Our laboratory customers fill long runs of tubes and plates by hand, often with syrupy, heavy or volatile liquids.
We need a hand-held positive-displacement dispenser with a disposable syringe, which is filled once and gives one equal dose for each press.

1. Volume: 10,000 a year, each supplied with one syringe. Replacement syringes are planned separately.
2. One filling gives at least 10 mL.
3. The dose can be set anywhere from 0.15 to 1 mL without tools and read to 5 µL or finer. It must not shift during work.
4. A 1 mL dose is within 1% of the setting at 20 °C.
5. Two smaller syringes will follow, giving a tenth and a hundredth of each dose. The reading must suit all three. Changing a syringe takes no tools and at most 40 N.
6. Only disposable parts touch the liquid. The outside is wiped with 70% ethanol.
7. The tip enters openings 8 mm wide at 9 mm pitch, to a depth of 40 mm.
8. Filling and dispensing water take at most 30 N. The syringe stays seated under a 30 N filling pull.
9. Forcing the dose setting against either end by hand, with 0.5 N·m if it turns, does no damage.
10. The user is warned when less than one largest dose remains.
11. Length at most 365 mm with the syringe fitted; mass at most 200 g with it empty.
12. Use is at 4 to 40 °C, including cold rooms without power. No batteries or charging.
13. Works cost at most 45 euros, with one syringe.
14. We are a laboratory instrument maker with machining, moulding and assembly shops. Our suppliers cover castings, sheet metal, springs, grinding, extrusion, rubber, printing, electronics and standard hardware.

---

**Turning millilitres into millimetres**

The bore comes first, because it fixes both the length and the fineness of the dose. The stroke counts twice in the length: once in the barrel, and once in the neck where the piston's coupling rises. A 12 mm bore needs 88 mm of stroke for 10 mL. Against a 50 mm stroke that adds about 77 mm and takes the instrument past 400 mm. A 25 mm bore is short, but 5 µL is then only 0.01 mm of travel. I choose 17.84 mm, which gives 250 µL per millimetre. A 50 mm stroke then holds 12.5 mL, and 2 mm more is there for purging.

Doses of 100 to 1,250 µL are steps of 0.4 to 5 mm. The thumb's 30 N over 250 mm² is at most 0.12 MPa in the barrel, so the syringe walls are set by moulding and not by pressure.

**Gripping a rod anywhere**

Each press must move the piston by a set step from wherever it stands. A ratchet is the obvious drive, but a 5 µL setting would need teeth 0.02 mm apart. I use a friction clutch: a 3 mm hardened rod runs through a 2.5 mm hardened plate with a 3.04 mm hole. A screw pushes the plate's tail down 10.5 mm off the axis, and the plate cocks and grips.

The hole's mouths are rounded to 0.5 mm, so the two contacts lie about 1.5 mm apart in height. The plate cocks by 0.04/1.5, or 1.5°. It holds if friction exceeds 1.5/(2 × 10.5) = 0.07, which clean steel gives and oil might not. The return spring takes about 7 N of a 30 N press. The other 23 N puts 23 × 10.5/1.5 = 160 N on each mouth. That is why both parts are hardened and ground.

On release a light spring squares the plate against two legs, and it slips back up the rod. An O-ring brake keeps the rod where it is. The button travels 1.2 mm before it touches the plate and about 0.3 mm until the plate grips. The pushing screw is adjustable, so this lost motion can be calibrated out.

**Keeping the length down**

The rod rises 52 mm, and its raised end reaches 288.5 mm above the nozzle's tip. The setting mechanism starts at 239.5 mm. Stacked above the raised rod, it would add 49 mm and give 379 mm, over the limit. So the rod rises inside a 6 mm tube that carries the button, and the tube runs through a hollow adjusting screw. The whole is 330 mm long.

**Setting and reading the dose**

The button always lands at the same height, on the setting ring. A nut sets where button and plate rest, so lowering it shortens the step and leaves the lost motion alone. The thread has 0.4 mm pitch: one turn is 100 µL, and the range takes 11.5 turns.

A plain scale would squeeze the range into 4.6 mm, with 5 µL only 0.02 mm long. I put a drum on the screw instead. Its 50 marks are 1 mm apart and worth 2 µL each. Two number dials follow through carry pinions. The drum, at every 10 µL, and both dials carry the numerals 0 to 9, 2 mm high. Each stands to the right of its mark, since above the marks one of them would fall into the carry notch. On the drum they also stand higher than the short 2 µL marks, which leave 2.4 mm above them.

For the smaller syringes a selector slides a label strip through three positions, and the dials stay as they are. The labels read × 10 µL, × 1 µL and × 0.1 µL, so the digits 1-2-5 mean 1,250, 125 or 12.5 µL. Their window is centred 235 mm above the nozzle's tip. At 239.6 mm the strip's slot for the dials would cut into the third label; here it clears it by 2 mm.

Pushed down, the ring turns idly. Lifted 1.5 mm, its 24 dogs engage a fork on the screw. The shortest button stroke is 1.9 mm, so a ring left up is pushed down by the first full press.

**Holding a syringe that is thrown away**

If the flange went in from below, latches would carry every dosing press. I let the syringe swing in crosswise and slide onto a fixed seat, which takes the thrust directly. A stainless strip spring presses the flange down against the filling pull, and two keepers limit its lift to 0.2 mm. The piston's head clicks between two jaws at the end of the rod.

The barrel is clear polypropylene and the piston HDPE, softer, with a lip 0.2 mm larger than the bore. A cone on the piston fills most of the nozzle and saves liquid. A red flag travels with the rod. It stands wholly in a slot of the neck when 5 mm of stroke, one largest dose, is left.

**Materials and processes at 10,000 a year**

This volume pays for moulds, and the cost aim rules out milling deep housings one by one. Handle and neck are PVDF, which stands ethanol and most splashes. It is dear, so only these two shells use it. The frame and the nut's stop are glass-filled PBT for stiffness, and most sliding parts are acetal. The moulds ask for drafted cores and for slides at windows and barbs.

The tube, screw, nut and rod are turned, and the rod is then hardened and ground. The plate is blanked, drilled, hardened and ground. The strip spring is stamped, and the coil springs are wound. Tapping screws, set screw, washer, clip, grooved pin and O-rings are bought. Both number dials are one part, as are both pinions, and most trim snaps on. Numerals and labels are pad-printed before assembly, on acetal that is plasma-treated first because it takes ink badly.

**Order of assembly**

Pinions, dials and the nut with its stop go into the open frame. The screw, with its fork pressed on, passes through the dials, is run into the nut and is clipped. Brake, carriage and tube follow, then springs and plate, and the rod is pushed up through them. The filling link, neck and flag go on next. The handle slides over with window and label strip already inside, and two screws under the ring hold it. Selector, tag, knob, ring, button and strip spring finish it. The dose is then weighed and the set screw adjusted through the knob's slot.

**Check against the brief**

- Filling: met, 12.5 mL.
- Dose range: met, 0.1 to 1.25 mL. Reading: met, with marks of 2 µL and printed numerals. The idle ring guards the setting, and an O-ring holds the screw by friction.
- 1% at 1 mL: to be tested. I expect a drift of about 0.3 µL per kelvin, which weighs more on small doses.
- Smaller syringes: provided for by the label strip and its three printed labels, if they keep the same flange and piston head. To be tested with those syringes.
- Syringe change: no tools; about 33 N estimated, to be tested. Of this, 17 N is friction of 0.2 on both faces of the flange under the spring's 42.5 N. At the tight end of the scatter the spring presses 9 N harder, which adds 3.6 N and makes about 37 N. That is close to the 40 N allowed, so the friction must be measured before the bows' depth is fixed.
- Only disposables wetted: met. Ethanol wiping: to be tested on the polycarbonate window, which can craze if stressed, and on the printed labels, which no pane covers; the other outer materials stand it.
- Tip: met. The nozzle is 48.5 mm long and about 5.6 mm thick at 40 mm depth.
- Forces with water: about 27 N dispensing and 19 N filling estimated, to be tested.
- Seating under 30 N: not shown yet. The strip spring's bows are formed 0.7 mm deeper than the seated flange allows, which gives about 42.5 N. At 0.65 mm they would give 38 N, and 0.1 mm of scatter, which costs 9 N, would leave only 29 N. At 0.7 mm it leaves about 33.5 N, to be proved by a 30 N pull at the loose end of the scatter. A permanent set of 0.04 mm would use up that margin, so the bows' stress has to be worked out first. Beyond that the keepers hold the flange.
- 0.5 N·m on the setting: missed by estimate. With friction of 0.15 at the thread (radius 4.5 mm) and at the thrust face (6.5 mm), the stops see about 300 N. At one end the fork's press fit must hold that. Its windows leave about 150 mm² touching; at roughly 8 MPa from 0.08 mm of interference, and friction of 0.2, it holds about 240 N, and less as the acetal creeps. The screw needs a clip or head above the fork, and then the test.
- Last-dose warning: met, but nothing blocks a short last dose.
- Length: met, 330 mm. Mass: about 166 g estimated, to be weighed.
- 4 to 40 °C: materials suit; function to be tested. No power: met.
- Volume: the processes suit 10,000 a year.
- Cost: not costed, so the 45 euros aren't shown; parts and assembly must be priced before moulds are ordered. Shared dials and pinions, snap fits, bought hardware and PVDF only outside serve it.

Three more weak spots stay open. A side push of about 3.9 N on the nozzle can start to lever the flange out; the neck needs a catch at the flange's rear, unless the buyer, still to be asked, finds this enough. The strip spring is stressed to 1,000 MPa or more while the syringe swings; the exact figure still has to be worked out for bows of this depth before the strip's temper is ordered. The clutch's contact pressure, estimated at 2,000 MPa or more, needs a life test; if the rod dents, a thicker plate would lower the load on the mouths, but it would need more friction to grip.

design.py (build123d, millimetres) builds the pieces and their assembly, and ends with product, the parts list, where each made piece names the folder of its shop programs. Its other words: bodies: what moves as one, the first standing still; joins: how the copies of a body hold; joints: a tree, each at 0 in the pose drawn; stops: copies that meet at the end of a range; couples: gears, screws, belts and cables; followers: pushed along until they touch; springs: their two ends; order: each copy with the way it comes from, and how far; show: about six seconds of the product at work; stands: false if it is held, hung or bolted down; pushed: stays until it is moved on; bends: pressed aside as the other moves; limbs: a latch, tab or flap that bends as part of its piece; yearly: how many are made in a year; spec: the ratings, loads, sizes and flows of such a product; turn: leaves its place by turning. Part 1 of 2:

FILE: design.py
"""Manual repetitive positive-displacement dispenser with its 12.5 mL syringe."""
from functools import cache
from math import asin, cos, degrees, radians, sin, tan

from build123d import *


# Heights (_Z) are above the nozzle's tip. The hooks point to -X, the filling knob to +X.
DRAFT = 0.55
PLAY = 0.2
TIGHT = 0.08
GATE_SUNK = 0.7  # keeps a gate's vestige under the thrust face round it

# Dosing: 250 uL a millimetre, 100 uL a turn
STROKE, PRIME = 50, 2  # the rated filling, and the spare that is purged first
FILL = STROKE + PRIME
BORE, LIP_TIGHT, LIP_Z, SKIRT = 17.84, 0.2, 0.9, 3.2
RELIEF = [(6.6, 0), (6.8, SKIRT), (7.8, SKIRT), (8.1, 0.1)]  # behind the lip; a ridge on the barrel's floor drives its air out
STEP_MIN, STEP_MAX = 0.4, 5
PITCH = 0.4  # left-hand
FREE_GAP, BITE = 1.2, 0.3  # button travel until the plate is touched, and then until it grips
COCK = 1.5  # degrees that the plate tilts until it grips
PRESS = FREE_GAP + BITE + STEP_MAX
SETTING = STEP_MAX - STEP_MIN
OVERRUN = 0.3  # of the nut past both ends of the scale
OVERTRAVEL = 0.6  # left under the knob when the piston lands on the barrel's floor
LIFT = 1.5  # of the ring

BARREL_R, BARREL_Z, FLOOR_Z = 10.3, 48.5, 49.7
FLANGE_R, FLANGE_BEVEL, SEAT_Z, FLANGE_Z = 12.5, 0.5, 116, 120.5
BAND_R, CATCH = 11.4, 0.55  # the band under the flange, and how far each lip of the foot springs over it
STEM_R, HEAD_R, WAIST_R, HEAD_Z = 8.45, 4, 3.3, 132.5
HEAD_CONE = [(WAIST_R, -2.8), (HEAD_R, -2.3)]  # the head's underside
SWING_Z, HOME = 124, 21  # where the syringe swings, and the thumb's push that seats it

# Retaining spring: a yoke with two bows, which taper to let the flange swing between their tails
STRIP, STRIP_BEND = 0.45, 2.7
YOKE_Z, YOKE_FRONT, YOKE_HALF = 127, 12.4, 14.4
THROAT, TAIL_THROAT, BOW_HALF, EAR_HALF = 8.7, 11.7, 13.3, 14.2
BOW_X, BOW_ANGLES, BOW_TAPER, BOW_FOOT, EAR_L = -9.6, (50, 27), 10, 2.6, 2
BOW_PRELOAD = 0.7  # the bows are drawn as they are formed; the flange lifts them so far
BOW_LEGS = [(YOKE_Z - FLANGE_Z + BOW_PRELOAD - (2 * STRIP_BEND + STRIP) * (1 - cos(radians(a)))) / sin(radians(a)) for a in BOW_ANGLES]
BOW = [(-BOW_ANGLES[0], BOW_LEGS[0]), (sum(BOW_ANGLES), BOW_LEGS[1]), (-BOW_ANGLES[1], BOW_FOOT)]  # each bend and the straight after it

# Housing
FOOT_Z, SPIGOT_Z, CEILING_Z, TOP_Z = 114, 212, 300.8, 304.5
SEAM = [(-14, 194.2), (5, 199), (24, 201.8)]
SEAM_GAP = 0.4  # the neck seats on the frame, and the seam takes up the scatter of the handle's length
ROOM_Z, ROOM_R, ROOM_REAR = 190, 10.7, 19.7
NECK_R, NECK_REAR = 9.4, 18.1
BRACKET_W, BRACKET_T, BRACKET_Y = 5.6, 2.5, (3.4, 8.6)  # for the neck's screws
POCKET_FRONT, POCKET_HALF, POCKET_CORNER, MOUTH_HALF = FLANGE_R + 0.05, 13.6, 5, 12.3
SEAT_FRONT, SEAT_HALF, SEAT_FLARE, VAULT_HALF = 11.8, BAND_R + 0.05, (3.9, 8), 10.5
FLANGE_LIFT, KEEPER_Y, KEEPER_X, BARB_HALF = 0.2, (6.5, 8), -7.5, 1.5
ACCESS_HALF, ACCESS_Z = 3.3, 142
CHANNEL_X, CHANNEL_HALF, SLOT_HALF = 20.8, 6.5, 3
KNOB_Z, KNOB_L = 238, 12
TAG_Z, TAG_L, TAG_HEAD = 219.5, 19, 2
DOVETAIL, TAG_BUMP = [(4.9, 0), (4.9, 0.2), (4.3, 0.75)], [(7.7, 0), (8.2, -0.3), (8.4, -0.3), (8.9, 0)]
WINDOW_X, WINDOW_Z, WINDOW_L, WINDOW_W, MARKER_Y = -10.3, 262, 16, 10.8, 1.9
TONGUE_W = 3
LABEL_Z = 235  # low enough for the third label to clear the strip's slot for the dials
SELECTOR_X, SELECTOR_Z, SELECTOR_L, SELECTOR_T, SELECTOR_STEP = -11.2, 223, 5, 1.4, 5.5
KNOB_HOOKS, SELECTOR_HOOKS, FLAG_HOOKS = (5.2, 5.8), (4, 3.6), (3, 1.8)  # span and width
RIBS, RIB_Z, RIB_PITCH, RIB_SLANT = 13, 209.3, 4.5, 10
RING_R, RING_H, LOBES, JOURNAL_R = 16.3, 5.5, 12, 6.3
BUTTON_R, BUTTON_Z, CAP_RISE = 12.8, TOP_Z + RING_H + PRESS, 4.5

# Sections of the skins: nose, half width, rear, half width there, dip of the side, fullness of the nose,
# and the heights at the nose, half way to it, the axis and the rear. Each list is one smooth run.
HANDLE_SKIN = [
    [(12.3, 12.4, 21.8, 12, 0, 2, (191, 191, 191, 191)), (12.4, 12.4, 22, 12, 0, 2, (206, 206, 206, 206.5))],
    [(12.4, 12.4, 22, 12, 0.5, 2, (206.5, 206.5, 206.5, 207.2))],
    [(12.8, 12.4, 22.8, 12, 0.5, 2, (267.5, 266.5, 265.5, 265))],
    [(13.8, 12.5, 22.8, 12, 0.5, 2, (270.5, 269.3, 267.5, 266.5)), (19.5, 12.55, 22.85, 12, 0.5, 1.9, (272.6, 270.5, 268.1, 268)),
     (27.9, 12.6, 22.9, 12, 0.5, 1.8, (275, 271.8, 268.6, 270))],
    [(27.9, 12.6, 23, 12, 0.5, 1.8, (276.5, 276, 280.5, 279))],
    [(20.5, 12.55, 23, 12, 0.5, 1.9, (277.6, 277.7, 281.6, 280)), (15.1, 12.45, 23.05, 12, 0.5, 2, (281.3, 281.4, 283.6, 281.5)),
     (13, 12.4, 23.1, 12, 0.5, 2, (288.5, 288, 287.6, 284)), (14.4, 12.45, 23.1, 12, 0.5, 2, (295.5, 294.2, 292.6, 286.5)),
     (18.2, 12.9, 23.15, 12, 0.4, 1.9, (300.2, 298.6, 296.2, 288.7)), (24.2, 13.6, 23.2, 12, 0.2, 1.8, (303.3, 301.7, 298.2, 290.4)),
     (31.5, 14.5, 23.2, 12, 0, 1.7, (306.5, 304, 299.5, 291.6))],
    [(31.5, 14.5, 23.2, 12, 0, 1.7, (315, 315, 315, 315))]]
NECK_SKIN = [
    [(14.9, 14.9, 18.2, 14.9, 0, 4, (FOOT_Z,) * 4), (15.3, 15.3, 18.6, 15.3, 0, 4, (FOOT_Z + 0.5,) * 4)],
    [(15.3, 15.3, 18.8, 15.3, 0, 4, (128.8,) * 4)],
    [(13.7, 13.7, 18.8, 13.7, 0, 3.2, (132,) * 4), (12, 12, 18.85, 12, 0, 2.5, (135.5,) * 4),
     (11.25, 11.25, 18.9, 11.25, 0, 2.1, (139,) * 4), (11.1, 11.1, 19, 11.1, 0, 2, (143,) * 4)],
    [(11.6, 11.6, 20.7, 11.4, 0, 2, (204,) * 4)]]

# Frame
CHEEK_X, CHEEK_W, CHEEK_IN, CHEEK_OUT = 9, 8, 7.2, 9
GUIDE, LOWER, UPPER = (200.5, 205), (250.5, 253.5), (272, 275.5)  # the three shelves
SHELF_R, SHELF_REAR = 8.3, 15.2
SCREEN_X, SCREEN_HALF, SCREEN = 14.3, 4.5, (243, 291.5)
BOSS_Y, BOSS_H, SCREW_Z, SCREW_HOLE, PILOT_D, PILOT_L = 5.5, 8, 302.5, 2.4, 1.85, 7
INDICATOR_X, INDICATOR_HALF, INDICATOR_SPAN = -5.6, 6.5, (208.8, 288)
DETENT_Z, DETENT_ROOT, DETENT_W, NOTCH_Y, DETENT_PRELOAD = 213, 226, 2.2, 7.33, 0.07

# Drive
ROD_D, ROD_L, ROD_SUNK, ROD_GROOVES = 3, 102, 2, (2, 6)
COLLAR_H, FIN_X, JAW_ROOT, JAW_LEDGE, JAW_TIP, JAW_T, JAW_SLIT, JAW_THROAT = 15.6, 8.55, 12.5, HEAD_CONE[0][1], -4.1, 3, 1.4, 2.8
JAW_PRELOAD = 0.13  # the jaws stay spread so far, and wedge the piston's head against the anvil
SHAFT_D, SHAFT_BORE, SHAFT_SEAT, SHAFT_SUNK, STEM_L = 6, 4.5, 5.6, 6, 12
CARRIAGE_Z, HUB_H, HUB_HALF, ARM, CALIBRATION_D = 219, 19, 4.5, (11, 15), 2.5
SHAFT_Z = CARRIAGE_Z + HUB_H - SHAFT_SUNK
PLATE_Z, PLATE_T, PLATE_HOLE, PLATE_EDGE, PLATE_CORNER, TAIL_X = 225.5, 2.5, 3.04, 0.5, 1.5, 10.5
PLATE = [(-4, -7), (3.8, -7), (3.8, -3), (12.5, -3), (12.5, 3), (3.8, 3), (3.8, 7), (-4, 7)]
STOP_Z, NUT_Z, NUT_D = 239.5, 241, 12
NUT_L, LEDGE_Z = LOWER[0] - OVERRUN - NUT_Z, STOP_Z - SETTING - OVERRUN
SPRING_Z, BIAS_Z = 204, 221
RETURN_SPRING = dict(wire=0.6, outer=7, active_coils=8, free_length=22, fitted_length=CARRIAGE_Z - SPRING_Z)
BIAS_SPRING = dict(wire=0.35, outer=5.7, active_coils=4, free_length=8.5, fitted_length=PLATE_Z - BIAS_Z)
TAB_Z, TAB_W, TAB_H, TAB_X, TAB_TRAVEL = 139.8, 4.5, 3, 9.9, 2.1
ANVIL_X, LUG_X, LUG_HALF, LUG_Z, TAB_SEAT = 3, 6.3, 3.1, (133.7, 143.8), 2.4
TAB_SPRING = dict(wire=0.3, outer=2, active_coils=12, free_length=9, fitted_length=TAB_X - TAB_SEAT)
FLAG_X, FLAG_Z, FLAG_L, FLAG_T = 15.2, 135.6, 4, 1
LINK_X, LINK_T, LINK_W = 12, 2, 13
LINK_FRONT = [(LINK_X, 133.7), (LINK_X, 143.5), (15.3, 148.5), (15.3, 228), (16.5, 232), (16.5, 243.5)]

# Setting and counter
SPINDLE_Z, SPINDLE_TOP, SPINDLE_D, SPINDLE_BORE = 241.5, 284.5, 10, 6.3
THREAD_D, THREAD_L, FLATS, CLIP_D, FRICTION_D = 9, 8, 9.2, 8, 8.5
FRICTION_Z, NOSE_Z, NOSE_R, NOSE_W = 273.8, 295, 4.25, 2.8
FORK_Z, FINGER_Z, FINGER_R = UPPER[1] + 0.15, SPINDLE_TOP + 1, 6.1
DOGS, DOG_Z, DOG_L, DOG_GAP = 24, 298.4, 1.2, 0.9  # the ring's serration, the top and length of its flanks, and the lift until they meet the fork's
RING_DOG, FORK_DOG = [(5.3, 0.68), (6.25, 0.12)], [(5.55, 0.1), (6.5, 0.82)]  # radius and half width
DIAL_R, DIAL_Z, FINE_H, DRUM_H, GEAR_H, CARRY_H, NOTCH_H = 8.05, LOWER[1] + 0.05, 5, 3.4, 1.3, 0.9, 1.2
DIAL_PITCH = GEAR_H + DRUM_H + CARRY_H + 0.05
TENS_Z = DIAL_Z + FINE_H + CARRY_H + 0.05
FLATS_Z, PINION_Z = (DIAL_Z + 0.4, TENS_Z + 0.1), TENS_Z + GEAR_H - 0.25
PINION_ROOM = (PINION_Z - DIAL_PITCH, PINION_Z + DIAL_PITCH + PLAY)
READING = (1, 2, 5)
DIAL_TOOTH = [(6.53, 0.56), (7.28, 0.58), (8.02, 0.3)]  # module 0.75, 20 teeth
PINION_TOOTH = [(2.1, 0.42), (2.9, 0.53), (3.7, 0.17)]  # module 0.75, 8 teeth
PINION_X, PIN_Z, PIN_D, PIN_L = 10.5, 251, 2, 24
DIAL_GATE_X, PINION_GATE_X = -5.8, 1.65
FRAME_BORES = [(ROD_D + PLAY, GUIDE[0]), (4.7, SPRING_Z - 1.8), (7.2, SPRING_Z - 0.5), (THREAD_D + PLAY, LOWER[0]), (SPINDLE_D + PLAY, UPPER[0])]
UP = (Align.CENTER, Align.CENTER, Align.MIN)
CUT = Mode.SUBTRACT


def turned(*points):
    """A solid of revolution about Z from (radius, height) corners."""
    with BuildPart() as solid:
        with BuildSketch(Plane.XZ):
            Polygon(*points, align=None)
        revolve(axis=Axis.Z)
    return solid.part


def prism(plane, points, half, taper=0):
    """An outline drawn out to both sides of its plane."""
    with BuildPart() as solid:
        with BuildSketch():
            Polygon(*points, align=None)
        extrude(amount=half, taper=taper)
        mirror(about=Plane.XY)
    return plane * solid.part


def block(x, y, z):
    """A box between limits; a single y stands for both sides."""
    y = y if isinstance(y, tuple) else (-y, y)
    return Solid.make_box(x[1] - x[0], y[1] - y[0], z[1] - z[0], Plane((x[0], y[0], z[0])))


def both(solid):
    """A feature and its twin on the other side."""
    return [solid, solid.mirror(Plane.XZ)]


def whole(half):
    """An outline from the corners on one side of its first axis."""
    return half + [(u, -v) for u, v in half[::-1]]


def hooks(span, width, grip, thick=0.8, lead=0.9):
    """Two snap hooks under z = 0, for a hole that is span wide in Y."""
    y = span / 2 - 0.05
    return both(prism(Plane.YZ, [(y - thick, 0), (y - thick, -grip - lead), (y - 0.2, -grip - lead), (y + 0.4, -grip), (y, -grip), (y, 0)], width / 2))


def outline(nose, half, rear, rear_half, dip, full, heights, inset=0):
    """One section of a skin: a round or pointed nose, two sides and a crowned back."""
    z_nose, z_half, z_axis, z_rear = heights
    side = []
    for angle in range(0, 91, 15):
        c, s = cos(radians(angle)), sin(radians(angle))
        u, v = (k / (c ** full + s ** full) ** (1 / full) for k in (c, s))
        side.append(((inset - nose) * u, (half - inset) * v, z_axis * (1 - u) * (1 - 2 * u) + z_half * 4 * u * (1 - u) + z_nose * u * (2 * u - 1)))
    for u, sunk, corner in (0.2, 0.2, 0), (0.45, 0.55, 0), (0.68, 0.85, 0), (0.83, 1, 0), (0.915, 0.1, 0), (0.965, 0, 0.55), (0.985, 0, 1.9):
        side.append((rear * u, half + (rear_half - half) * u * u - dip * sunk - corner - inset, z_axis + (z_rear - z_axis) * u ** 1.7))
    points = [(x, -y, z) for x, y, z in side[:0:-1]] + side
    return Wire([Edge.make_spline(points, parameters=list(range(len(points)))), Edge.make_spline([points[-1], (rear, 0, z_rear), points[0]])])


def skin(runs):
    """A solid through runs of sections, each starting where the one before ends."""
    faces, last = [], []
    for run in runs:
        wires = last + [outline(*row) for row in run]
        faces += Shell.make_loft(wires).faces()
        last = wires[-1:]
    return Solid(Shell([Face(outline(*runs[0][0])), *faces, Face(last[0])])).fix()


def tunnel(radius, rear, corner, start, end):
    """A drafted core, round in front and square behind."""
    with BuildPart() as core:
        with BuildSketch(Plane.XY.offset(start)) as plan:
            Circle(radius)
            Rectangle(rear, 2 * radius, align=(Align.MIN, Align.CENTER))
            fillet(plan.vertices().group_by(Axis.X)[-1], corner)
        extrude(amount=end - start, taper=DRAFT)
    return core.part


@cache
def below_seam():
    with BuildPart() as below:
        with BuildSketch(Plane.XZ):
            with BuildLine():
                ThreePointArc(*SEAM)
                Polyline(SEAM[-1], (70, SEAM[-1][1]), (70, 80), (-70, 80), (-70, SEAM[0][1]), SEAM[0])
            make_face()
        extrude(amount=60, both=True)
    return below.part


@cache
def handle_room():
    with BuildPart() as room:
        add(tunnel(ROOM_R, ROOM_REAR, 3, ROOM_Z, CEILING_Z))
        split(bisect_by=Plane((13.2, 0, CEILING_Z), z_dir=(6, 0, 5)), keep=Keep.BOTTOM)
    return room.part


@cache
def front_openings():
    """Counter window, bevelled range window and selector slot."""
    window = (WINDOW_Z - WINDOW_L / 2, WINDOW_Z + WINDOW_L / 2)
    slot = (SELECTOR_Z - 2 * SELECTOR_STEP - SELECTOR_L / 2 - 0.08, SELECTOR_Z + SELECTOR_L / 2 + 0.08)
    with BuildPart() as openings:
        with BuildSketch(Plane.YZ.offset(-13)):
            with Locations((0, LABEL_Z)):
                Rectangle(15.4, 8)
        extrude(amount=4.8, taper=30)
        extrude(openings.faces().sort_by(Axis.X)[0], amount=50)
        add(block((-63, -8), WINDOW_W / 2, window))
        add([block((-63, SELECTOR_X), 4, slot), block((-63, -8), 2.2, slot)])
    return openings.part


@cache
def rear_openings():
    """The knob's channel and slot, and the dimple that the tag clicks into."""
    with BuildPart() as openings:
        add(block((CHANNEL_X, 60), CHANNEL_HALF, (TAG_Z + TAG_L / 2 - TAG_HEAD, 297)))
        add(block((18, 60), SLOT_HALF, (KNOB_Z - KNOB_L / 2 - OVERTRAVEL, KNOB_Z + KNOB_L / 2 + FILL)))
        add(prism(Plane.XZ, [(CHANNEL_X + depth, TAG_Z + up) for up, depth in TAG_BUMP], 2.3))
    return openings.part


def tag_seat():  # a dovetail, open to the channel above it
    end = TAG_L / 2 - TAG_HEAD / 2
    half = [(CHANNEL_X + x, y + 0.1) for y, x in DOVETAIL + [(DOVETAIL[-1][0], 40)]]
    return prism(Plane.XY.offset(TAG_Z - TAG_HEAD / 2), whole(half), end)


@cache
def above_handle():
    """What shapes the top: the hook's slope, the ring's recess and the falling back."""
    with BuildPart() as above:
        add(prism(Plane.XZ, [(-35, 310.4), (-31.7, 310.4), (-31.2, 311.2), (-30.2, 311.5), (-11.2, 309.3), (-9, TOP_Z), (13, TOP_Z), (25, 290.3), (25, 350), (-35, 350)], 20))
        add(turned((0, TOP_Z), (RING_R + 0.4, TOP_Z), (RING_R + 0.8, 316), (0, 316)))
        add(turned((11.5, TOP_Z), (11.7, 298.5), (12.8, 298.5), (16, 302), (16.2, TOP_Z)) & block((-20, 0), 7.5, (290, 310)))  # coring
    return above.part


def hook_cores():  # hollow the upper hook from behind the ring and the lower one from below
    with BuildPart() as lower:
        with BuildSketch():
            Ellipse(24, 10.6)
            split(bisect_by=Plane.YZ, keep=Keep.BOTTOM)
        extrude(amount=TOP_Z)
        add(turned((13, 170), (13, 269), (13.2, 278.5), (14, 278.5), (17, 275.6), (25, 274.6), (25, 170)), mode=Mode.INTERSECT)
    with BuildPart() as upper:
        add(prism(Plane.XZ, [(-27, 306.6), (-17.5, TOP_Z), (60, TOP_Z), (60, 308.2), (-16, 308.2), (-27, 308)], 10))
        add(prism(Plane.XY.offset(TOP_Z), [(-27, -4), (-16, -9), (60, -9), (60, 9), (-16, 9), (-27, 4)], 10), mode=Mode.INTERSECT)
    return [upper.part, lower.part]


def make_handle():
    waist = skin([[(12.8, 12.4, 22.6, 12, 0.5, 2, (z,) * 4, inset) for z, inset in run] for run in ([(-1.6, -0.25), (0.3, 0.4)], [(1, -0.25)])])
    ribs = [Pos(0, 0, RIB_Z + i * RIB_PITCH) * Rot(0, -RIB_SLANT, 0) * (block((-8.5, min(19, 21.3 - 2 * i)), 15, (-1.5, 0.96)) - waist) for i in range(RIBS)]
    with BuildPart() as handle:
        add(skin(HANDLE_SKIN))
        for tool in ribs, below_seam(), above_handle():
            add(tool, mode=CUT)
        for side in 1, -1:  # facets beside the falling back
            split(bisect_by=Plane((6.5, side * 14.4, TOP_Z), z_dir=(2, side * 3, 2)), keep=Keep.BOTTOM)
        with Locations((-1, 20, 310), (-1, -20, 310)):  # finger scoops under the ring
            Sphere(11, mode=CUT)
        for tool in handle_room(), front_openings(), rear_openings(), tag_seat(), hook_cores():
            add(tool, mode=CUT)
        with Locations((0, 0, TOP_Z)):
            Hole(JOURNAL_R + PLAY / 2, 5)
            with Locations((CHEEK_X, BOSS_Y), (CHEEK_X, -BOSS_Y)):  # frame screws
                CounterBoreHole(SCREW_HOLE / 2, 2.3, TOP_Z - SCREW_Z, 5)
    return handle.part


def u_shape(front, half, corner, rear=50):
    """A plan with two round front corners."""
    with BuildSketch() as plan:
        Polygon((-front, -half), (rear, -half), (rear, half), (-front, half), align=None)
        fillet(plan.vertices().group_by(Axis.X)[0], corner)
    return plan.sketch


@cache
def foot_pocket():
    """Room for the flange, slots for the retaining spring's ears, and the funnel that ends in the flag's slot."""
    roof, stop, shelf = YOKE_Z + STRIP, FLANGE_Z + FLANGE_LIFT, YOKE_Z - 0.15
    with BuildPart() as pocket:
        with BuildSketch(Plane.XY.offset(SEAT_Z)):
            add(u_shape(POCKET_FRONT, POCKET_HALF, POCKET_CORNER))
        extrude(amount=roof - SEAT_Z)
        half = [(11.5, roof), (ACCESS_HALF, 135), (ACCESS_HALF, ACCESS_Z)]
        add(prism(Plane.YZ.offset(30.5), half + [(-y, z) for y, z in half[::-1]], 19.5))
        add(block((11, 50), YOKE_HALF, (roof - 1, roof)))
        # two keepers hold the flange's front down and the spring's yoke up
        keeper = [(-14, stop), (-9.2, stop), (KEEPER_X, stop + 1), (KEEPER_X, shelf - 2), (-11, shelf), (-14, shelf)]
        add(both(prism(Plane.XZ.offset(sum(KEEPER_Y) / 2), keeper, (KEEPER_Y[1] - KEEPER_Y[0]) / 2)), mode=CUT)
    return pocket.part


def foot_vault():
    """Hollows the foot's shoulder from below, between the lips of the seat, and reaches up to the brackets."""
    roof = YOKE_Z + STRIP
    with BuildPart() as vault:
        with BuildSketch(Plane.XY.offset(roof)) as plan:
            add(u_shape(10.8, VAULT_HALF, 4.5, 16.5))
        extrude(amount=10, taper=14)
        extrude(plan.sketch, amount=FOOT_Z - roof)
        add(both(block((-14, KEEPER_X), (KEEPER_Y[0], 14), (SEAT_Z, ACCESS_Z))), mode=CUT)
        add(block((-POCKET_FRONT, 0), BARB_HALF, (FOOT_Z, roof)))
        with BuildSketch(Plane.XY.offset(GUIDE[0] - BRACKET_T)):
            with Locations((CHEEK_X, 0)), GridLocations(0, sum(BRACKET_Y), 1, 2):
                Rectangle(BRACKET_W, BRACKET_Y[1] - BRACKET_Y[0])
        extrude(amount=roof - GUIDE[0], taper=-DRAFT)
    return vault.part


def neck_room():
    return tunnel(NECK_R, NECK_REAR, 2, SPIGOT_Z, YOKE_Z)


def make_neck():
    roof, barb = YOKE_Z + STRIP, BOW_X - STRIP + 0.05
    with BuildPart() as spigot:  # six crush ribs take out its play in the handle
        add([block((-20, 30), 0.4, (ROOM_Z, SPIGOT_Z - 1)), *[block((x, x + 0.8), 20, (ROOM_Z, SPIGOT_Z - 1)) for x in (-3.4, 14)]])
        add(tunnel(ROOM_R + 0.03, ROOM_REAR + 0.03, 3, ROOM_Z, SPIGOT_Z), mode=Mode.INTERSECT)
        add(tunnel(ROOM_R - 0.1, ROOM_REAR - 0.1, 2.9, ROOM_Z, SPIGOT_Z))
        add(block((-20, -4), 20, (INDICATOR_SPAN[0] - 2 * SELECTOR_STEP - 0.4, SPIGOT_Z)), mode=CUT)
    with BuildPart() as neck:
        add(skin(NECK_SKIN))
        add(Pos(0, 0, -SEAM_GAP) * below_seam(), mode=Mode.INTERSECT)
        add(spigot.part)
        add(neck_room(), mode=CUT)
        add(both(block((CHEEK_X - BRACKET_W / 2, CHEEK_X + BRACKET_W / 2), (BRACKET_Y[0], NECK_R), (ACCESS_Z, GUIDE[0]))))
        for tool in foot_pocket(), foot_vault():
            add(tool, mode=CUT)
        with Locations((CHEEK_X, BOSS_Y, GUIDE[0]), (CHEEK_X, -BOSS_Y, GUIDE[0])):
            Hole(SCREW_HOLE / 2, BRACKET_T)
        # the spring's yoke clicks in front of this barb
        add(prism(Plane.XZ, [(-11, roof), (barb, roof), (barb, roof - 0.4), (barb + 0.4, roof - 0.4), (-8.8, roof + 0.2), (-8.8, 136), (-11, 136)], BARB_HALF))
        with BuildSketch(Plane.XY.offset(FOOT_Z)):  # the seat: lips that close in behind the barrel's band and then flare to the open back
            add(u_shape(SEAT_FRONT, SEAT_HALF, POCKET_CORNER, 0))
            Circle(SEAT_HALF)
            Polygon(*whole([(0, CATCH - BAND_R), (SEAT_FLARE[0], CATCH - BAND_R), (SEAT_FLARE[1], -MOUTH_HALF), (30, -MOUTH_HALF)]), align=None)
        extrude(amount=SEAT_Z - FOOT_Z, mode=CUT)
        split(bisect_by=Plane((-10.5, 0, FOOT_Z), z_dir=(2, 0, 5)))
    return neck.part


def make_frame(drilled=True):
    middle = Plane.YZ.offset(CHEEK_X)
    with BuildPart() as frame:
        with BuildSketch(middle):
            for low, high in GUIDE, LOWER, UPPER:
                with Locations((0, (low + high) / 2)):
                    Rectangle(2 * CHEEK_OUT, high - low)
        extrude(amount=18, both=True, taper=DRAFT)
        with BuildSketch(Plane.XY.offset(GUIDE[0])):  # the shelves' plan, notched for the indicator
            Circle(CHEEK_OUT + 0.1)
            Rectangle(20, 2 * INDICATOR_HALF + 0.3, mode=CUT)
            Circle(SHELF_R)
            with Locations((INDICATOR_X + PLAY - 2, 0)), GridLocations(0, 2 * INDICATOR_HALF, 1, 2):  # room for its arms to spring in
                Rectangle(4, INDICATOR_HALF, mode=CUT)
            Rectangle(SHELF_REAR, 20, align=(Align.MIN, Align.CENTER))
        extrude(amount=100, mode=Mode.INTERSECT)
        with BuildSketch(middle):  # two rails with a notch for each range
            with Locations((0, GUIDE[0])), GridLocations(2 * INDICATOR_HALF + 1.85, 0, 2, 1):
                Rectangle(1.85, DETENT_Z + 2 - GUIDE[0], align=(Align.CENTER, Align.MIN))
        extrude(amount=-CHEEK_X - 7.1, taper=DRAFT)
        add(both(prism(Plane.XY.offset(DETENT_Z), [(-7.2, 7.35), (-6, 8.35), (-7.2, 8.35)], 20)), mode=CUT)
        for i in range(3):
            z = DETENT_Z - i * SELECTOR_STEP
            add(both(prism(Plane.YZ.offset(-7), [(NOTCH_Y, z), (NOTCH_Y - 0.8, z + 0.8), (NOTCH_Y - 0.8, z - 0.8)], 2.1)), mode=CUT)
        add(both(prism(middle, [(CHEEK_IN, GUIDE[0]), (CHEEK_OUT, GUIDE[0]), (CHEEK_OUT, CEILING_Z), (CHEEK_IN, CEILING_Z)], CHEEK_W / 2, DRAFT)))
        add(both(block((CHEEK_X - 2, CHEEK_X + 2), (5.7, 7.5), (LEDGE_Z - 2.5, LEDGE_Z))))  # stop for the least dose
        add(block((SCREEN_X, SHELF_REAR), SCREEN_HALF, SCREEN))  # closes the view through the knob's slot
        add(block((SCREEN_X, SHELF_REAR), 1.25, (SCREEN[0], LOWER[0])), mode=CUT)  # lets a ball-end key reach the calibration screw
        add([block((PINION_X - 2, SHELF_REAR), 1.9, z) for z in ((LOWER[1] - 1, PINION_ROOM[0]), (PINION_ROOM[1], UPPER[0] + 1))])  # thrust seats of the pinions
        for low, pilot in (GUIDE[0], GUIDE[0]), (CEILING_Z - BOSS_H, CEILING_Z - PILOT_L):  # bosses for the neck's and the handle's screws
            add(both(block((CHEEK_X - 2.5, CHEEK_X + 2.5), (BOSS_Y, 7.5), (low, low + BOSS_H))))
            with Locations((CHEEK_X, BOSS_Y, low), (CHEEK_X, -BOSS_Y, low)):
                Cylinder(2.5, BOSS_H, align=UP)
                with Locations((0, 0, pilot - low)):
                    Cylinder(PILOT_D / 2, PILOT_L, align=UP, mode=CUT)
        for d, z in FRAME_BORES:
            with Locations((0, 0, z)):
                Cylinder(d / 2, UPPER[1] - z, align=UP, mode=CUT)
        if drilled:
            with Locations((PINION_X, 0, UPPER[1])):
                Hole(PIN_D / 2, PIN_L + 2)
    return frame.part


def make_button_cap():
    with BuildPart() as cap:
        with BuildSketch(Plane.XZ):
            with BuildLine():
                Polyline((10.3, 4.5), (11.2, 4.5), (11.2, 1.7), (10.75, 1.2), (10.75, 0.9), (11.2, 0), (BUTTON_R, 0), (BUTTON_R - 0.1, 4.6))
                ThreePointArc((BUTTON_R - 0.1, 4.6), (11.9, 6.6), (10, 7.8))
                TangentArc((0, 9), (10, 7.8), tangent=(1, 0))
                Line((0, 9), (0, 7.2))
                TangentArc((0, 7.2), (9.5, 6), tangent=(1, 0))
                Line((9.5, 6), (10.3, 4.5))
            make_face()
        revolve(axis=Axis.Z)
        Box(22.6, 2.5, 1.7, align=UP, mode=CUT)  # two gaps in the bead
    return cap.part


def make_button_core():
    r = SHAFT_BORE / 2 - 0.05
    with BuildPart() as core:
        with BuildSketch(Plane.XZ):
            with BuildLine():
                ThreePointArc((4.3, 0), (6.3, 3.2), (10.2, 4.7))
                Polyline((10.2, 4.7), (10.3, 6.1), (11.1, 6.1), (11.1, 9), (9.3, 9), (8.9, 6.4), (5, 4.6), (2.8, 1.8), (0, 1.8), (0, 0), (4.3, 0))
            make_face()
        revolve(axis=Axis.Z)
        stem = turned((0, 0), (0, -STEM_L - 2), (r - 0.3, -STEM_L - 2), (r + 0.4, -STEM_L - 0.35), (r, -STEM_L + 0.05), (r, 0))
        add((stem & block((-3, 3), 1.8, (-20, 0))) - block((-0.75, 0.75), 3, (-20, -5)))
    return core.part


def dog(flank, z, way):
    """One tooth of the clutch along X; its flanks end at z in a ridge that points up (way 1) or down."""
    (r0, w0), (r1, w1) = flank
    with BuildPart() as solid:
        add(prism(Plane.XY.offset(z), whole(flank), DOG_L))
        for side in 1, -1:
            split(bisect_by=Plane((r0, side * w0, z), z_dir=((w0 - w1) / (r1 - r0), side, way)), keep=Keep.BOTTOM)
    return solid.part


def make_adjustment_ring():
    stop, point, journal = NOSE_Z - LIFT - TOP_Z, DOG_Z - TOP_Z, CEILING_Z - TOP_Z
    r, groove, bead, flange, root = (SHAFT_D + PLAY) / 2, NOSE_R - 0.1, NOSE_R + 0.4, NOSE_R + 1, RING_DOG[0][0] + 0.1
    serration = dog(RING_DOG, point, 1)
    with BuildPart() as ring:
        add(turned((0, 0.5), (RING_R - 1.4, 0.5), (RING_R - 0.7, 1.2), (RING_R - 0.8, RING_H - 0.7), (RING_R - 1.5, RING_H), (0, RING_H)))
        with PolarLocations(RING_R - 1, LOBES), Locations((0, 0, 0.5)):  # grip ribs
            Cone(1, 0.93, RING_H - 0.5, align=UP)
        add(turned((0, 0.5), (RING_R - 0.8, 0.5), (RING_R + 0.1, 1.2), (RING_R + 0.1, RING_H - 0.8), (RING_R - 1, RING_H), (0, RING_H)), mode=Mode.INTERSECT)
        add(turned((6, RING_H), (6.5, 3.3), (12.5, 3.3), (13, RING_H)), mode=CUT)  # dished for an even wall
        # stem with stop flange, click bead, idle groove and journal; a pull of about 40 N draws the flange out for service
        add(turned((0, stop - 2.4), (groove, stop - 2.4), (flange, stop - 0.9), (flange, stop - 0.55), (groove, stop + 0.05), (bead, stop + 0.8), (bead, stop + 0.9),
                   (groove, stop + LIFT + 0.15), (groove, point - DOG_L), (root, point - DOG_L), (root, journal), (JOURNAL_R, journal), (JOURNAL_R, 0), (8, 0), (8, 0.5), (0, 0.5)))
        with PolarLocations(0, DOGS):
            add(serration)
        add(turned((0, stop - 2.4), (r + 0.2, stop - 2.4), (r, RING_H), (0, RING_H)), mode=CUT)
    return ring.part


def fork_core():
    """The hub's seat, and a window under each nose and each pair of dogs."""
    with BuildPart() as core:
        Cylinder((SPINDLE_D - TIGHT) / 2, SPINDLE_TOP - FORK_Z, align=UP)
        Cylinder(SPINDLE_BORE / 2 + 0.3, FINGER_Z - FORK_Z, align=UP)
        with BuildSketch():
            Rectangle(NOSE_W + 0.5, 2 * FINGER_R - 0.8)
        extrude(amount=NOSE_Z - FORK_Z, taper=DRAFT)
        with BuildSketch():
            Circle(6.65)
            Rectangle(14, 3.9, mode=Mode.INTERSECT)
        extrude(amount=DOG_Z + DOG_GAP + DOG_L - FORK_Z, taper=DRAFT)
    return core.part


def make_drive_fork():
    hub, nose, point = FINGER_Z - FORK_Z, NOSE_Z - FORK_Z, DOG_Z + DOG_GAP - FORK_Z
    serration = dog(FORK_DOG, point, -1)
    with BuildPart() as fork:
        Cone(7.85, 7.75, hub, align=UP)
        with BuildSketch(Plane.XY.offset(hub)):  # two stiff walls carry the dogs
            Circle(7.75)
            Circle(6.3, mode=CUT)
            Rectangle(6.6, 16, mode=CUT)
        extrude(amount=point + DOG_L - hub, taper=DRAFT)
        with BuildSketch(Plane.XY.offset(hub)):  # two fingers click over the ring's bead
            with GridLocations(0, 2 * FINGER_R, 1, 2):
                Rectangle(4.4, 1.5)
        extrude(amount=nose + 1.6 - hub, taper=DRAFT)
        add(fork_core(), mode=CUT)
        add(both(prism(Plane.YZ, [(NOSE_R, nose), (FINGER_R, nose), (FINGER_R, nose + 1.6), (NOSE_R + 1.2, nose + 1.6), (NOSE_R, nose + 0.2)], NOSE_W / 2)))
        for side in 1, -1:
            with PolarLocations(0, 2, side * 180 / DOGS):
                add(serration)
    return fork.part


def make_adjusting_screw():  # M9 x 0.4 left-hand
    bore, thread, r = SPINDLE_BORE / 2, THREAD_D / 2, SPINDLE_D / 2
    seat, shoulder, clip, ring, top = (z - SPINDLE_Z for z in (*FLATS_Z, UPPER[0], FRICTION_Z, SPINDLE_TOP))
    with BuildPart() as screw:
        add(turned((bore, 0), (thread - 0.4, 0), (thread, 0.4), (thread, seat), (r, seat + 0.8), (r, top - 0.5), (r - 0.3, top), (bore, top)))
        for d, low, high in (THREAD_D - 0.7, THREAD_L, THREAD_L + 1.2), (CLIP_D, clip - 1.05, clip), (FRICTION_D, ring - 0.7, ring + 0.7):
            add(turned((d / 2, low), (6, low), (6, high), (d / 2, high)), mode=CUT)
        add(both(block((-r, r), (FLATS / 2, 6), (0, shoulder))), mode=CUT)  # two flats key the fine dial
    return screw.part


def make_nut():  # knurled outside
    with BuildPart() as nut:
        Cylinder(NUT_D / 2, NUT_L, align=UP)
        chamfer(nut.edges().sort_by(Axis.Z)[0], 0.4)
        Hole(THREAD_D / 2)
    return nut.part


def make_release_link():
    floor, leg = NUT_Z - STOP_Z, STOP_Z - PLATE_Z - PLATE_T
    inner, outer = HUB_HALF + PLAY, CHEEK_IN - PLAY
    with BuildPart() as link:
        Cone(7.65, 7.5, floor + 5.5, align=UP)
        with BuildSketch():  # wings between the cheeks
            with GridLocations(0, inner + outer, 1, 2):
                Rectangle(CHEEK_X + 3, outer - inner, align=(Align.MIN, Align.CENTER))
        extrude(amount=6.5, taper=DRAFT)
        with BuildSketch():  # legs that square the plate
            with GridLocations(0, inner + outer, 1, 2):
                Rectangle(4, outer - inner)
        extrude(amount=-leg, taper=DRAFT)
        with Locations((0, 0, floor)):
            Cylinder(THREAD_D / 2 + 0.5, NUT_L, align=UP, mode=CUT)
            add(make_nut(), mode=CUT)
        Hole((SHAFT_D + PLAY) / 2)
    return link.part


def make_carriage(tapped=True):
    floor, (roof, arm), h = BIAS_Z - CARRIAGE_Z, ARM, HUB_HALF
    with BuildPart() as carriage:
        add(prism(Plane.XZ, [(-6.8, -0.6), (h, -0.6), (h, floor), (-4.3, floor), (-4.3, roof), (TAIL_X + 3, roof), (TAIL_X + 3, arm),
                             (h, arm), (h, HUB_H), (-h, HUB_H), (-h, roof + 3), (-6.8, roof + 1.5)], h, DRAFT))
        with Locations((TAIL_X, 0, arm)):
            Cylinder(CALIBRATION_D, 2)
        with Locations((0, 0, floor)):  # pilot for the bias spring
            Cylinder(BIAS_SPRING["outer"] / 2 - BIAS_SPRING["wire"] - 0.1, 2.4)
        add(both(prism(Plane.XY, [(-7, h - 1.2), (-5.6, h + 0.2), (-7, h + 0.2)], HUB_H)), mode=CUT)  # room for the indicator's arms
        Hole((ROD_D + PLAY) / 2)
        with Locations((0, 0, -1)):
            Cylinder(RETURN_SPRING["outer"] / 2 + 0.1, 1, align=UP, mode=CUT)
        with Locations((0, 0, HUB_H)):
            Hole((SHAFT_SEAT - TIGHT) / 2, SHAFT_SUNK)
        if tapped:
            with Locations((TAIL_X, 0)):
                Hole(CALIBRATION_D / 2)
    return carriage.part


def make_hollow_shaft():
    top, r, bore = BUTTON_Z - SHAFT_Z, SHAFT_D / 2, SHAFT_BORE / 2
    seat = SHAFT_SEAT / 2  # turned down, so that its knurl passes the running bores
    with BuildPart() as shaft:
        add(turned((bore, 0), (seat - 0.2, 0), (seat, 0.2), (seat, SHAFT_SUNK), (r, SHAFT_SUNK + 0.3), (r, top - 0.3), (r - 0.3, top), (bore, top)))
        with Locations((0, 0, top - STEM_L - 2)):  # the button clicks in here
            Cylinder(bore + 0.35, 2, align=UP, mode=CUT)
    return shaft.part


def make_gripping_plate():  # the hole's rounded mouths grip the rod without denting it
    with BuildPart() as plate:
        with BuildSketch() as plan:
            Polygon(*PLATE, align=None)
            fillet(plan.vertices(), PLATE_CORNER)
        extrude(amount=PLATE_T)
        Hole(PLATE_HOLE / 2)
        fillet(plate.edges(Select.LAST).filter_by(GeomType.CIRCLE), PLATE_EDGE)
    return plate.part


def make_retainer_shaft():
    r = ROD_D / 2
    with BuildPart() as shaft:
        Cylinder(r, ROD_L, align=UP)
        chamfer(shaft.edges().filter_by(GeomType.CIRCLE), 0.4)
        for z in ROD_GROOVES:  # key the collar
            add(turned((r - 0.4, z), (r, z), (r, z + 2), (r - 0.4, z + 2)), mode=CUT)
    return shaft.part


def make_collar():
    r, eye, flag = HEAD_R + 0.1, TAB_Z - HEAD_Z, FLAG_Z - HEAD_Z
    low, high = (z - HEAD_Z for z in LUG_Z)
    ledge = [(y - JAW_PRELOAD, z) for y, z in HEAD_CONE[::-1]]
    with BuildPart() as collar:
        add(prism(Plane.XZ, [(-ANVIL_X, 0), (0.8, 0), (ANVIL_X, low), (ANVIL_X, COLLAR_H), (-ANVIL_X, COLLAR_H)], LUG_HALF))  # anvil with its lead-in
        add(both(prism(Plane.YZ, [(0, JAW_ROOT - 1), (r, JAW_ROOT - 1), (r, JAW_LEDGE + 0.68), *ledge, (JAW_THROAT, JAW_LEDGE), (JAW_THROAT, JAW_TIP),
                                  (r + 2, JAW_TIP), (r + JAW_T, 6), (r + JAW_T, COLLAR_H), (0, COLLAR_H)], 2.9)))
        with BuildSketch(Plane.YZ.offset(ANVIL_X)):  # a slit frees each jaw
            with Locations((0, (JAW_ROOT - 1) / 2)), GridLocations(2 * r - JAW_SLIT + 0.04, 0, 2, 1):
                SlotOverall(JAW_ROOT + 1, JAW_SLIT, rotation=90)
        extrude(amount=-2 * ANVIL_X, taper=-DRAFT, mode=CUT)
        with BuildSketch(Plane.XY.offset(JAW_TIP)):  # the piston's waist clicks in from behind
            Circle(WAIST_R + 0.1)
            Polygon(*whole([(0, -JAW_THROAT), (2.1, -JAW_THROAT), (3, -WAIST_R)]), align=None)
        extrude(amount=-JAW_TIP, mode=CUT)
        with BuildSketch(Plane.YZ.offset(-ANVIL_X)):  # fin that stops the head and bears on the neck
            Polygon((-1.2, JAW_LEDGE), (1.2, JAW_LEDGE), (1.2, high), (-1.2, high), align=None)
        extrude(amount=ANVIL_X - FIN_X, taper=DRAFT)
        add(block((-HEAD_R - PLAY, -ANVIL_X), 2, (JAW_TIP, 0)), mode=CUT)
        add(block((ANVIL_X, LUG_X), LUG_HALF, (2 * eye - high, high)))
        with BuildSketch(Plane.YZ.offset(LUG_X)):  # lug that guides the locking tab and takes the flag's prongs
            with Locations((0, (low + high) / 2)):
                Rectangle(2 * LUG_HALF, high - low)
        extrude(amount=LINK_X - LUG_X - 0.05, taper=DRAFT)
        add([block((ANVIL_X, LUG_X), 4, (eye - TAB_H / 2, eye + TAB_H / 2)), block((LINK_X - 2.5, LINK_X), FLAG_HOOKS[0] / 2 + 0.5, (flag - 1, flag + 1))], mode=CUT)
        with BuildSketch(Plane.YZ.offset(ANVIL_X)):
            with Locations((0, eye)):
                Rectangle(TAB_W, TAB_H)
        extrude(amount=LINK_X - ANVIL_X, taper=-DRAFT, mode=CUT)
        with BuildSketch(Plane.YZ.offset(TAB_SEAT)):  # seat of the tab's spring
            with Locations((0, eye)):
                Circle(TAB_SPRING["outer"] / 2 + 0.1)
        extrude(amount=1, mode=CUT)
        with Locations((0, 0, ROD_SUNK)):
            add(make_retainer_shaft(), mode=CUT)
    return collar.part


def make_filling_link():
    (_, low), (x, high) = LINK_FRONT[0], LINK_FRONT[-1]
    with BuildPart() as link:
        add(prism(Plane.XZ, [(x + LINK_T, z) for x, z in LINK_FRONT] + LINK_FRONT[::-1], LINK_W / 2))
        add(prism(Plane.XZ, [(LINK_X, low), (LINK_X + 1.6, low), (LINK_X, low + 1.7)], LINK_W), mode=CUT)  # ramp that pushes the locking tab in
        split(bisect_by=Plane((x + 0.7, 0, high), z_dir=(6, 0, 5)), keep=Keep.BOTTOM)  # clears the handle's falling back
        add(block((0, 30), FLAG_HOOKS[0] / 2, (low, FLAG_Z + 1)), mode=CUT)
        add(block((0, 30), TAB_W / 2 + PLAY, (TAB_Z - TAB_H / 2, TAB_Z + TAB_H / 2)), mode=CUT)
        add(block((0, 30), KNOB_HOOKS[0] / 2, (KNOB_Z - 3, KNOB_Z + 3)), mode=CUT)
    return link.part


def make_locking_tab():  # a sprung bolt; pressed in, it leaves the link's window
    with BuildPart() as tab:
        Box(TAB_H - PLAY, TAB_W - 0.1, LINK_X + LINK_T - TAB_X - 0.1, align=UP)
        chamfer(tab.edges().group_by(Axis.Z)[-1].sort_by(Axis.X)[-1], 0.5)
        add(hooks(TAB_W, TAB_H - PLAY, TAB_X - LUG_X, lead=LUG_X - ANVIL_X - TAB_TRAVEL))
    return tab.part


def make_warning_flag():  # wholly in view once less than the largest dose is left
    top, half = ACCESS_Z - STEP_MAX - FLAG_Z, ACCESS_HALF - 0.1
    with BuildPart() as flag:
        add(block((top - FLAG_L, top), half, (0, FLAG_T)))
        add(both(block((-top, top), (half - 0.75, half), (LINK_X + LINK_T - FLAG_X, 0))))  # feet on the link
        add(hooks(*FLAG_HOOKS, FLAG_X - LINK_X, lead=2))  # catch behind the link's fork, and come free with it
    return flag.part


def make_filling_knob():
    end = KNOB_L / 2
    with BuildPart() as knob:
        add(prism(Plane.XZ, [(-end, 0), (end, 0), (end, 1), (4.2, 2.8), (-3.6, 2.8), (-end, 1.2)], 5.5))
        with BuildSketch(Plane.XZ):  # thumb ribs
            with Locations((0.3, 2.8)), GridLocations(2, 0, 4, 1):
                Circle(0.7)
        extrude(amount=5, both=True)
        add(both(prism(Plane.XY, [(end, 3.4), (end, 5.5), (end - 2, 5.5)], 5)), mode=CUT)  # tapered nose
        with Locations((0, 0, -1)), GridLocations(KNOB_L - 1.5, 0, 2, 1):  # shoes in the slot
            Box(1.5, 2 * SLOT_HALF - 0.3, 2)
        add(hooks(*KNOB_HOOKS, CHANNEL_X + 0.15 - LINK_FRONT[-1][0], thick=0.9))
    return knob.part


def make_colour_tag():
    end, half = TAG_L / 2, DOVETAIL[-1][0]
    with BuildPart() as tag:
        with BuildSketch():
            Polygon(*whole([(-end, -half), (end - TAG_HEAD, -half), (end, -5.5)]), align=None)
        extrude(amount=1.3)
        add(block((1.5 - end, end - 3), 6, (1, 2)), mode=CUT)
        # dovetailed over its lower half; the upper half springs, and clicks into the channel's floor
        add(prism(Plane.YZ.offset(-end / 2), DOVETAIL + [(-y, z) for y, z in DOVETAIL[::-1]], end / 2))
        add(prism(Plane.XZ, TAG_BUMP, 2))
    return tag.part


def lining(inner, gap):
    """The room between a radius and the handle's front wall."""
    low, high = INDICATOR_SPAN
    return turned((inner, low), *[(ROOM_R - gap - (z - ROOM_Z) * tan(radians(DRAFT)), z) for z in INDICATOR_SPAN], (inner, high))


def make_window():
    low, high = WINDOW_Z - (WINDOW_L - PLAY) / 2, WINDOW_Z + (WINDOW_L - PLAY) / 2
    across = (MARKER_Y - TONGUE_W / 2, MARKER_Y + TONGUE_W / 2)
    with BuildPart() as window:
        # laid in from inside: two tongues are shut in between the handle's wall and the frame's shelves
        add([block((-12, 0), across, z) for z in ((low - 2.6, low + 1.2), (high - 1.2, high + 3.6))])
        add(lining(SHELF_R + 0.1, 0.05), mode=Mode.INTERSECT)
        add([block((WINDOW_X, -9), across, z) for z in ((low, low + 1.2), (high - 1.2, high))])
        add(block((WINDOW_X - 1.1, WINDOW_X), (WINDOW_W - PLAY) / 2, (low, high)))
        with BuildSketch(Plane.YZ.offset(WINDOW_X)):  # reading marker, close over the fine scale
            Polygon((MARKER_Y - 0.8, low + 1), (MARKER_Y + 0.8, low + 1), (MARKER_Y, low + 2.2), align=None)
        extrude(amount=1.85)
    return window.part


def make_range_selector():
    with BuildPart() as selector:
        Box(SELECTOR_L, 7.7, SELECTOR_T, align=UP)
        with BuildSketch(Plane.XZ):
            with Locations((0, 1.4)), GridLocations(1.7, 0, 3, 1):
                Circle(0.6)
        extrude(amount=3.5, both=True)
        add(hooks(*SELECTOR_HOOKS, 3.15))
    return selector.part

def make_range_indicator():
    low, high = INDICATOR_SPAN
    tip, slit = NOTCH_Y + DETENT_PRELOAD, INDICATOR_HALF - DETENT_W
    with BuildPart() as strip:
        add(block((-12, INDICATOR_X), INDICATOR_HALF, INDICATOR_SPAN))
        add(both(block((-12, 0), (slit - 1, slit), (low, DETENT_ROOT))) + both(block((-12, 0), (slit, 8), (low, DETENT_Z - 1.2))), mode=CUT)  # two detent arms
        add(both(prism(Plane.YZ.offset(INDICATOR_X - 2), [(y, DETENT_Z + z) for y, z in whole([(tip - 1, -1), (tip - 0.1, -0.1)])], 2)))  # and their noses
        add(block((-12, 0), (-0.8, 4.6), (LOWER[0], high - 3)), mode=CUT)  # shows the dials and passes the window's tongues
        with Locations((0, 0, SELECTOR_Z)):
            Box(24, SELECTOR_HOOKS[0], SELECTOR_HOOKS[1] + PLAY, mode=CUT)
        add(lining(SHELF_R + PLAY, 0.15), mode=Mode.INTERSECT)
    return strip.part


def make_retaining_spring():
    with BuildPart() as spring:
        with BuildSketch(Plane.XZ):
            with BuildLine():
                runs = [Line((-YOKE_FRONT, STRIP / 2), (BOW_X, STRIP / 2))]
                for angle, length in BOW:
                    bend = JernArc(runs[-1] @ 1, runs[-1] % 1, STRIP_BEND + STRIP / 2, angle)
                    runs.append(Line(bend @ 1, bend @ 1 + (bend % 1) * length))
            trace(line_width=STRIP)
        extrude(amount=EAR_HALF, both=True)
        wide, narrow, end = (runs[2] @ 0).X, (runs[2] @ (BOW_TAPER / BOW_LEGS[1])).X, (runs[3] @ 1).X
        plan = [(-YOKE_FRONT, THROAT), (BOW_X, BOW_HALF), (end - EAR_L, BOW_HALF), (end - EAR_L, 15), (end + 1, 15),  # the ears slide in the foot's slots
                (end + 1, TAIL_THROAT), (narrow, TAIL_THROAT), (wide, THROAT), (BOW_X - STRIP, THROAT)]
        add(prism(Plane.XY.offset(1), whole(plan), 10), mode=Mode.INTERSECT)
    return spring.part


def make_barrel():
    r = BORE / 2
    with BuildPart() as barrel:
        add(turned((0.4, 0), (0.8, 0), (1.5, 11), (3.2, BARREL_Z), (BARREL_R - 0.4, BARREL_Z), (BARREL_R, BARREL_Z + 0.4),
                   (BARREL_R, FOOT_Z), (BAND_R, SEAT_Z - 1), (BAND_R, SEAT_Z), (FLANGE_R, SEAT_Z),
                   (FLANGE_R, FLANGE_Z - FLANGE_BEVEL), (FLANGE_R - FLANGE_BEVEL, FLANGE_Z), (r + 0.3, FLANGE_Z), (r, FLANGE_Z - 1.5), (r, FLOOR_Z), (2.4, FLOOR_Z)))
        add(turned((10.2, FLANGE_Z), (10.3, SEAT_Z + 1.5), (11.25, SEAT_Z + 1.5), (11.3, FLANGE_Z)), mode=CUT)  # cores the flange
        add(turned(*[(x + inward, FLOOR_Z + z - 0.1) for (x, z), inward in zip(RELIEF, (0.1, 0.1, -0.2, -0.2))]))
        for i, angle in (0, -80), *[(i, 81) for i in range(11)]:  # zero mark; on the far side a tick for each tenth of the filling
            with BuildSketch(Plane.XZ.rotated((0, 0, angle))):
                with Locations((BARREL_R, FLOOR_Z + 1.5 + i * STROKE / 10)):
                    RegularPolygon(0.15, 4)
            revolve(axis=Axis.Z, revolution_arc=18, mode=CUT)
    return barrel.part


def make_piston():
    lip, top = (BORE + LIP_TIGHT) / 2, HEAD_Z - FLOOR_Z
    with BuildPart() as piston:
        with BuildSketch(Plane.XY.offset(SKIRT + 0.8)):  # cross-ribbed stem
            Rectangle(2 * STEM_R, 1.6)
            Polygon((0.9, 0), (0.7, STEM_R), (-0.7, STEM_R), (-0.9, 0), (-0.7, -STEM_R), (0.7, -STEM_R), align=None)
        extrude(amount=top - SKIRT - 10)
        add(turned((HEAD_R - 0.2, top - 9.7), (9, top - 14), (9, top), (HEAD_R - 0.2, top)), mode=CUT)
        # crown with its sealing lip on a springy skirt, and the cone that empties the nozzle
        add(turned((0, -45), (0.45, -45), (2.25, 0), *RELIEF, (lip - 0.2, 0.1), (lip, 0.5), (lip, LIP_Z),
                   (lip - 0.2, 1.6), (lip - 0.4, SKIRT + 1), (0, SKIRT + 1.2)))
        add(turned((0, top - 11), (HEAD_R, top - 11), (HEAD_R, top - 5.4), (WAIST_R, top - 4.4), *[(r, top + z) for r, z in HEAD_CONE],
                   (HEAD_R, top - 1), (WAIST_R, top), (1.8, top), (1.6, top - 9), (0, top - 9)))
    return piston.part


def make_sleeve(bore, outer, length):
    return turned((bore / 2, 0), (outer / 2, 0), (outer / 2, length), (bore / 2, length))


def make_spring(wire, outer, fitted_length, **_):
    return make_sleeve(outer - 2 * wire, outer, fitted_length)


def make_o_ring(bore, cord):
    with BuildPart() as ring:
        Torus((bore + cord) / 2, cord / 2)
    return ring.part


def make_clip():
    with BuildPart() as clip:
        with BuildSketch():
            Circle(8)
            Circle(CLIP_D / 2, mode=CUT)
            Rectangle(10, 6.8, align=(Align.MIN, Align.CENTER), mode=CUT)
        extrude(amount=1)
    return clip.part


def make_frame_screw():
    return turned((0, -8), (0.2, -8), (1.1, -6.24), (1.1, 0), (2.1, 0), (2.1, 1.06), (1.4, 1.83), (0, 1.83))


def make_calibration_screw():  # a nylon patch locks its thread
    with BuildPart() as screw:
        add(turned((0, -6), (0.95, -6), (1.25, -5.7), (1.25, 0), (0, 0)))
        with BuildSketch():
            RegularPolygon(0.65, 6, major_radius=False)
        extrude(amount=-2, mode=CUT)
    return screw.part


def make_pinion_pin():  # its upper half has three raised grooves that bite into the frame
    with BuildPart() as pin:
        Cylinder(PIN_D / 2, PIN_L, align=UP)
        chamfer(pin.edges().filter_by(GeomType.CIRCLE), 0.2)
    return pin.part


def tooth(flank):
    """One tooth along X, from the axis out."""
    other = [(x, -y) for x, y in flank]
    with BuildSketch() as shape:
        with BuildLine():
            ThreePointArc(*other)
            Line(other[-1], flank[-1])
            ThreePointArc(*flank[::-1])
            Polyline(flank[0], (0, 0), other[0])
        make_face()
    return shape.sketch


def dial(foot, height, ticks):
    """A drum with its scale, and on top the two carry teeth with the notch between them."""
    top, root = foot + height, DIAL_TOOTH[0][0] + 0.05
    marker = 162 - degrees(asin(MARKER_Y / DIAL_R))
    with BuildPart() as drum:
        with Locations((0, 0, foot)):
            Cylinder(DIAL_R, height, align=UP)
        with BuildSketch(Plane.XY.offset(top)):
            Polygon((0, 0), (10, -1.58), (10, 1.58), align=None)
            with PolarLocations(0, 2, -9, 36):
                add(tooth(DIAL_TOOTH), mode=CUT)
        extrude(amount=-NOTCH_H, mode=CUT)
        Cylinder(root, top + CARRY_H, align=UP)
        with BuildSketch(Plane.XY.offset(top)):
            with PolarLocations(0, 2, -9, 36):
                add(tooth(DIAL_TOOTH))
        extrude(amount=CARRY_H)
        for count, length in ticks:
            with BuildSketch(Plane.XY.offset(foot)):
                with PolarLocations(DIAL_R, count, marker):
                    RegularPolygon(0.15, 4)
            extrude(amount=length, mode=CUT)
        if foot:  # the gear that the pinion below drives
            with BuildSketch():
                with PolarLocations(0, 20, 9):
                    add(tooth(DIAL_TOOTH))
            extrude(amount=foot)
        Hole((SPINDLE_D + PLAY) / 2)
        with Locations((DIAL_GATE_X, 0, top + CARRY_H)):  # gate pocket
            Box(2.4, 2.4, 2 * GATE_SUNK, mode=CUT)
    return drum.part
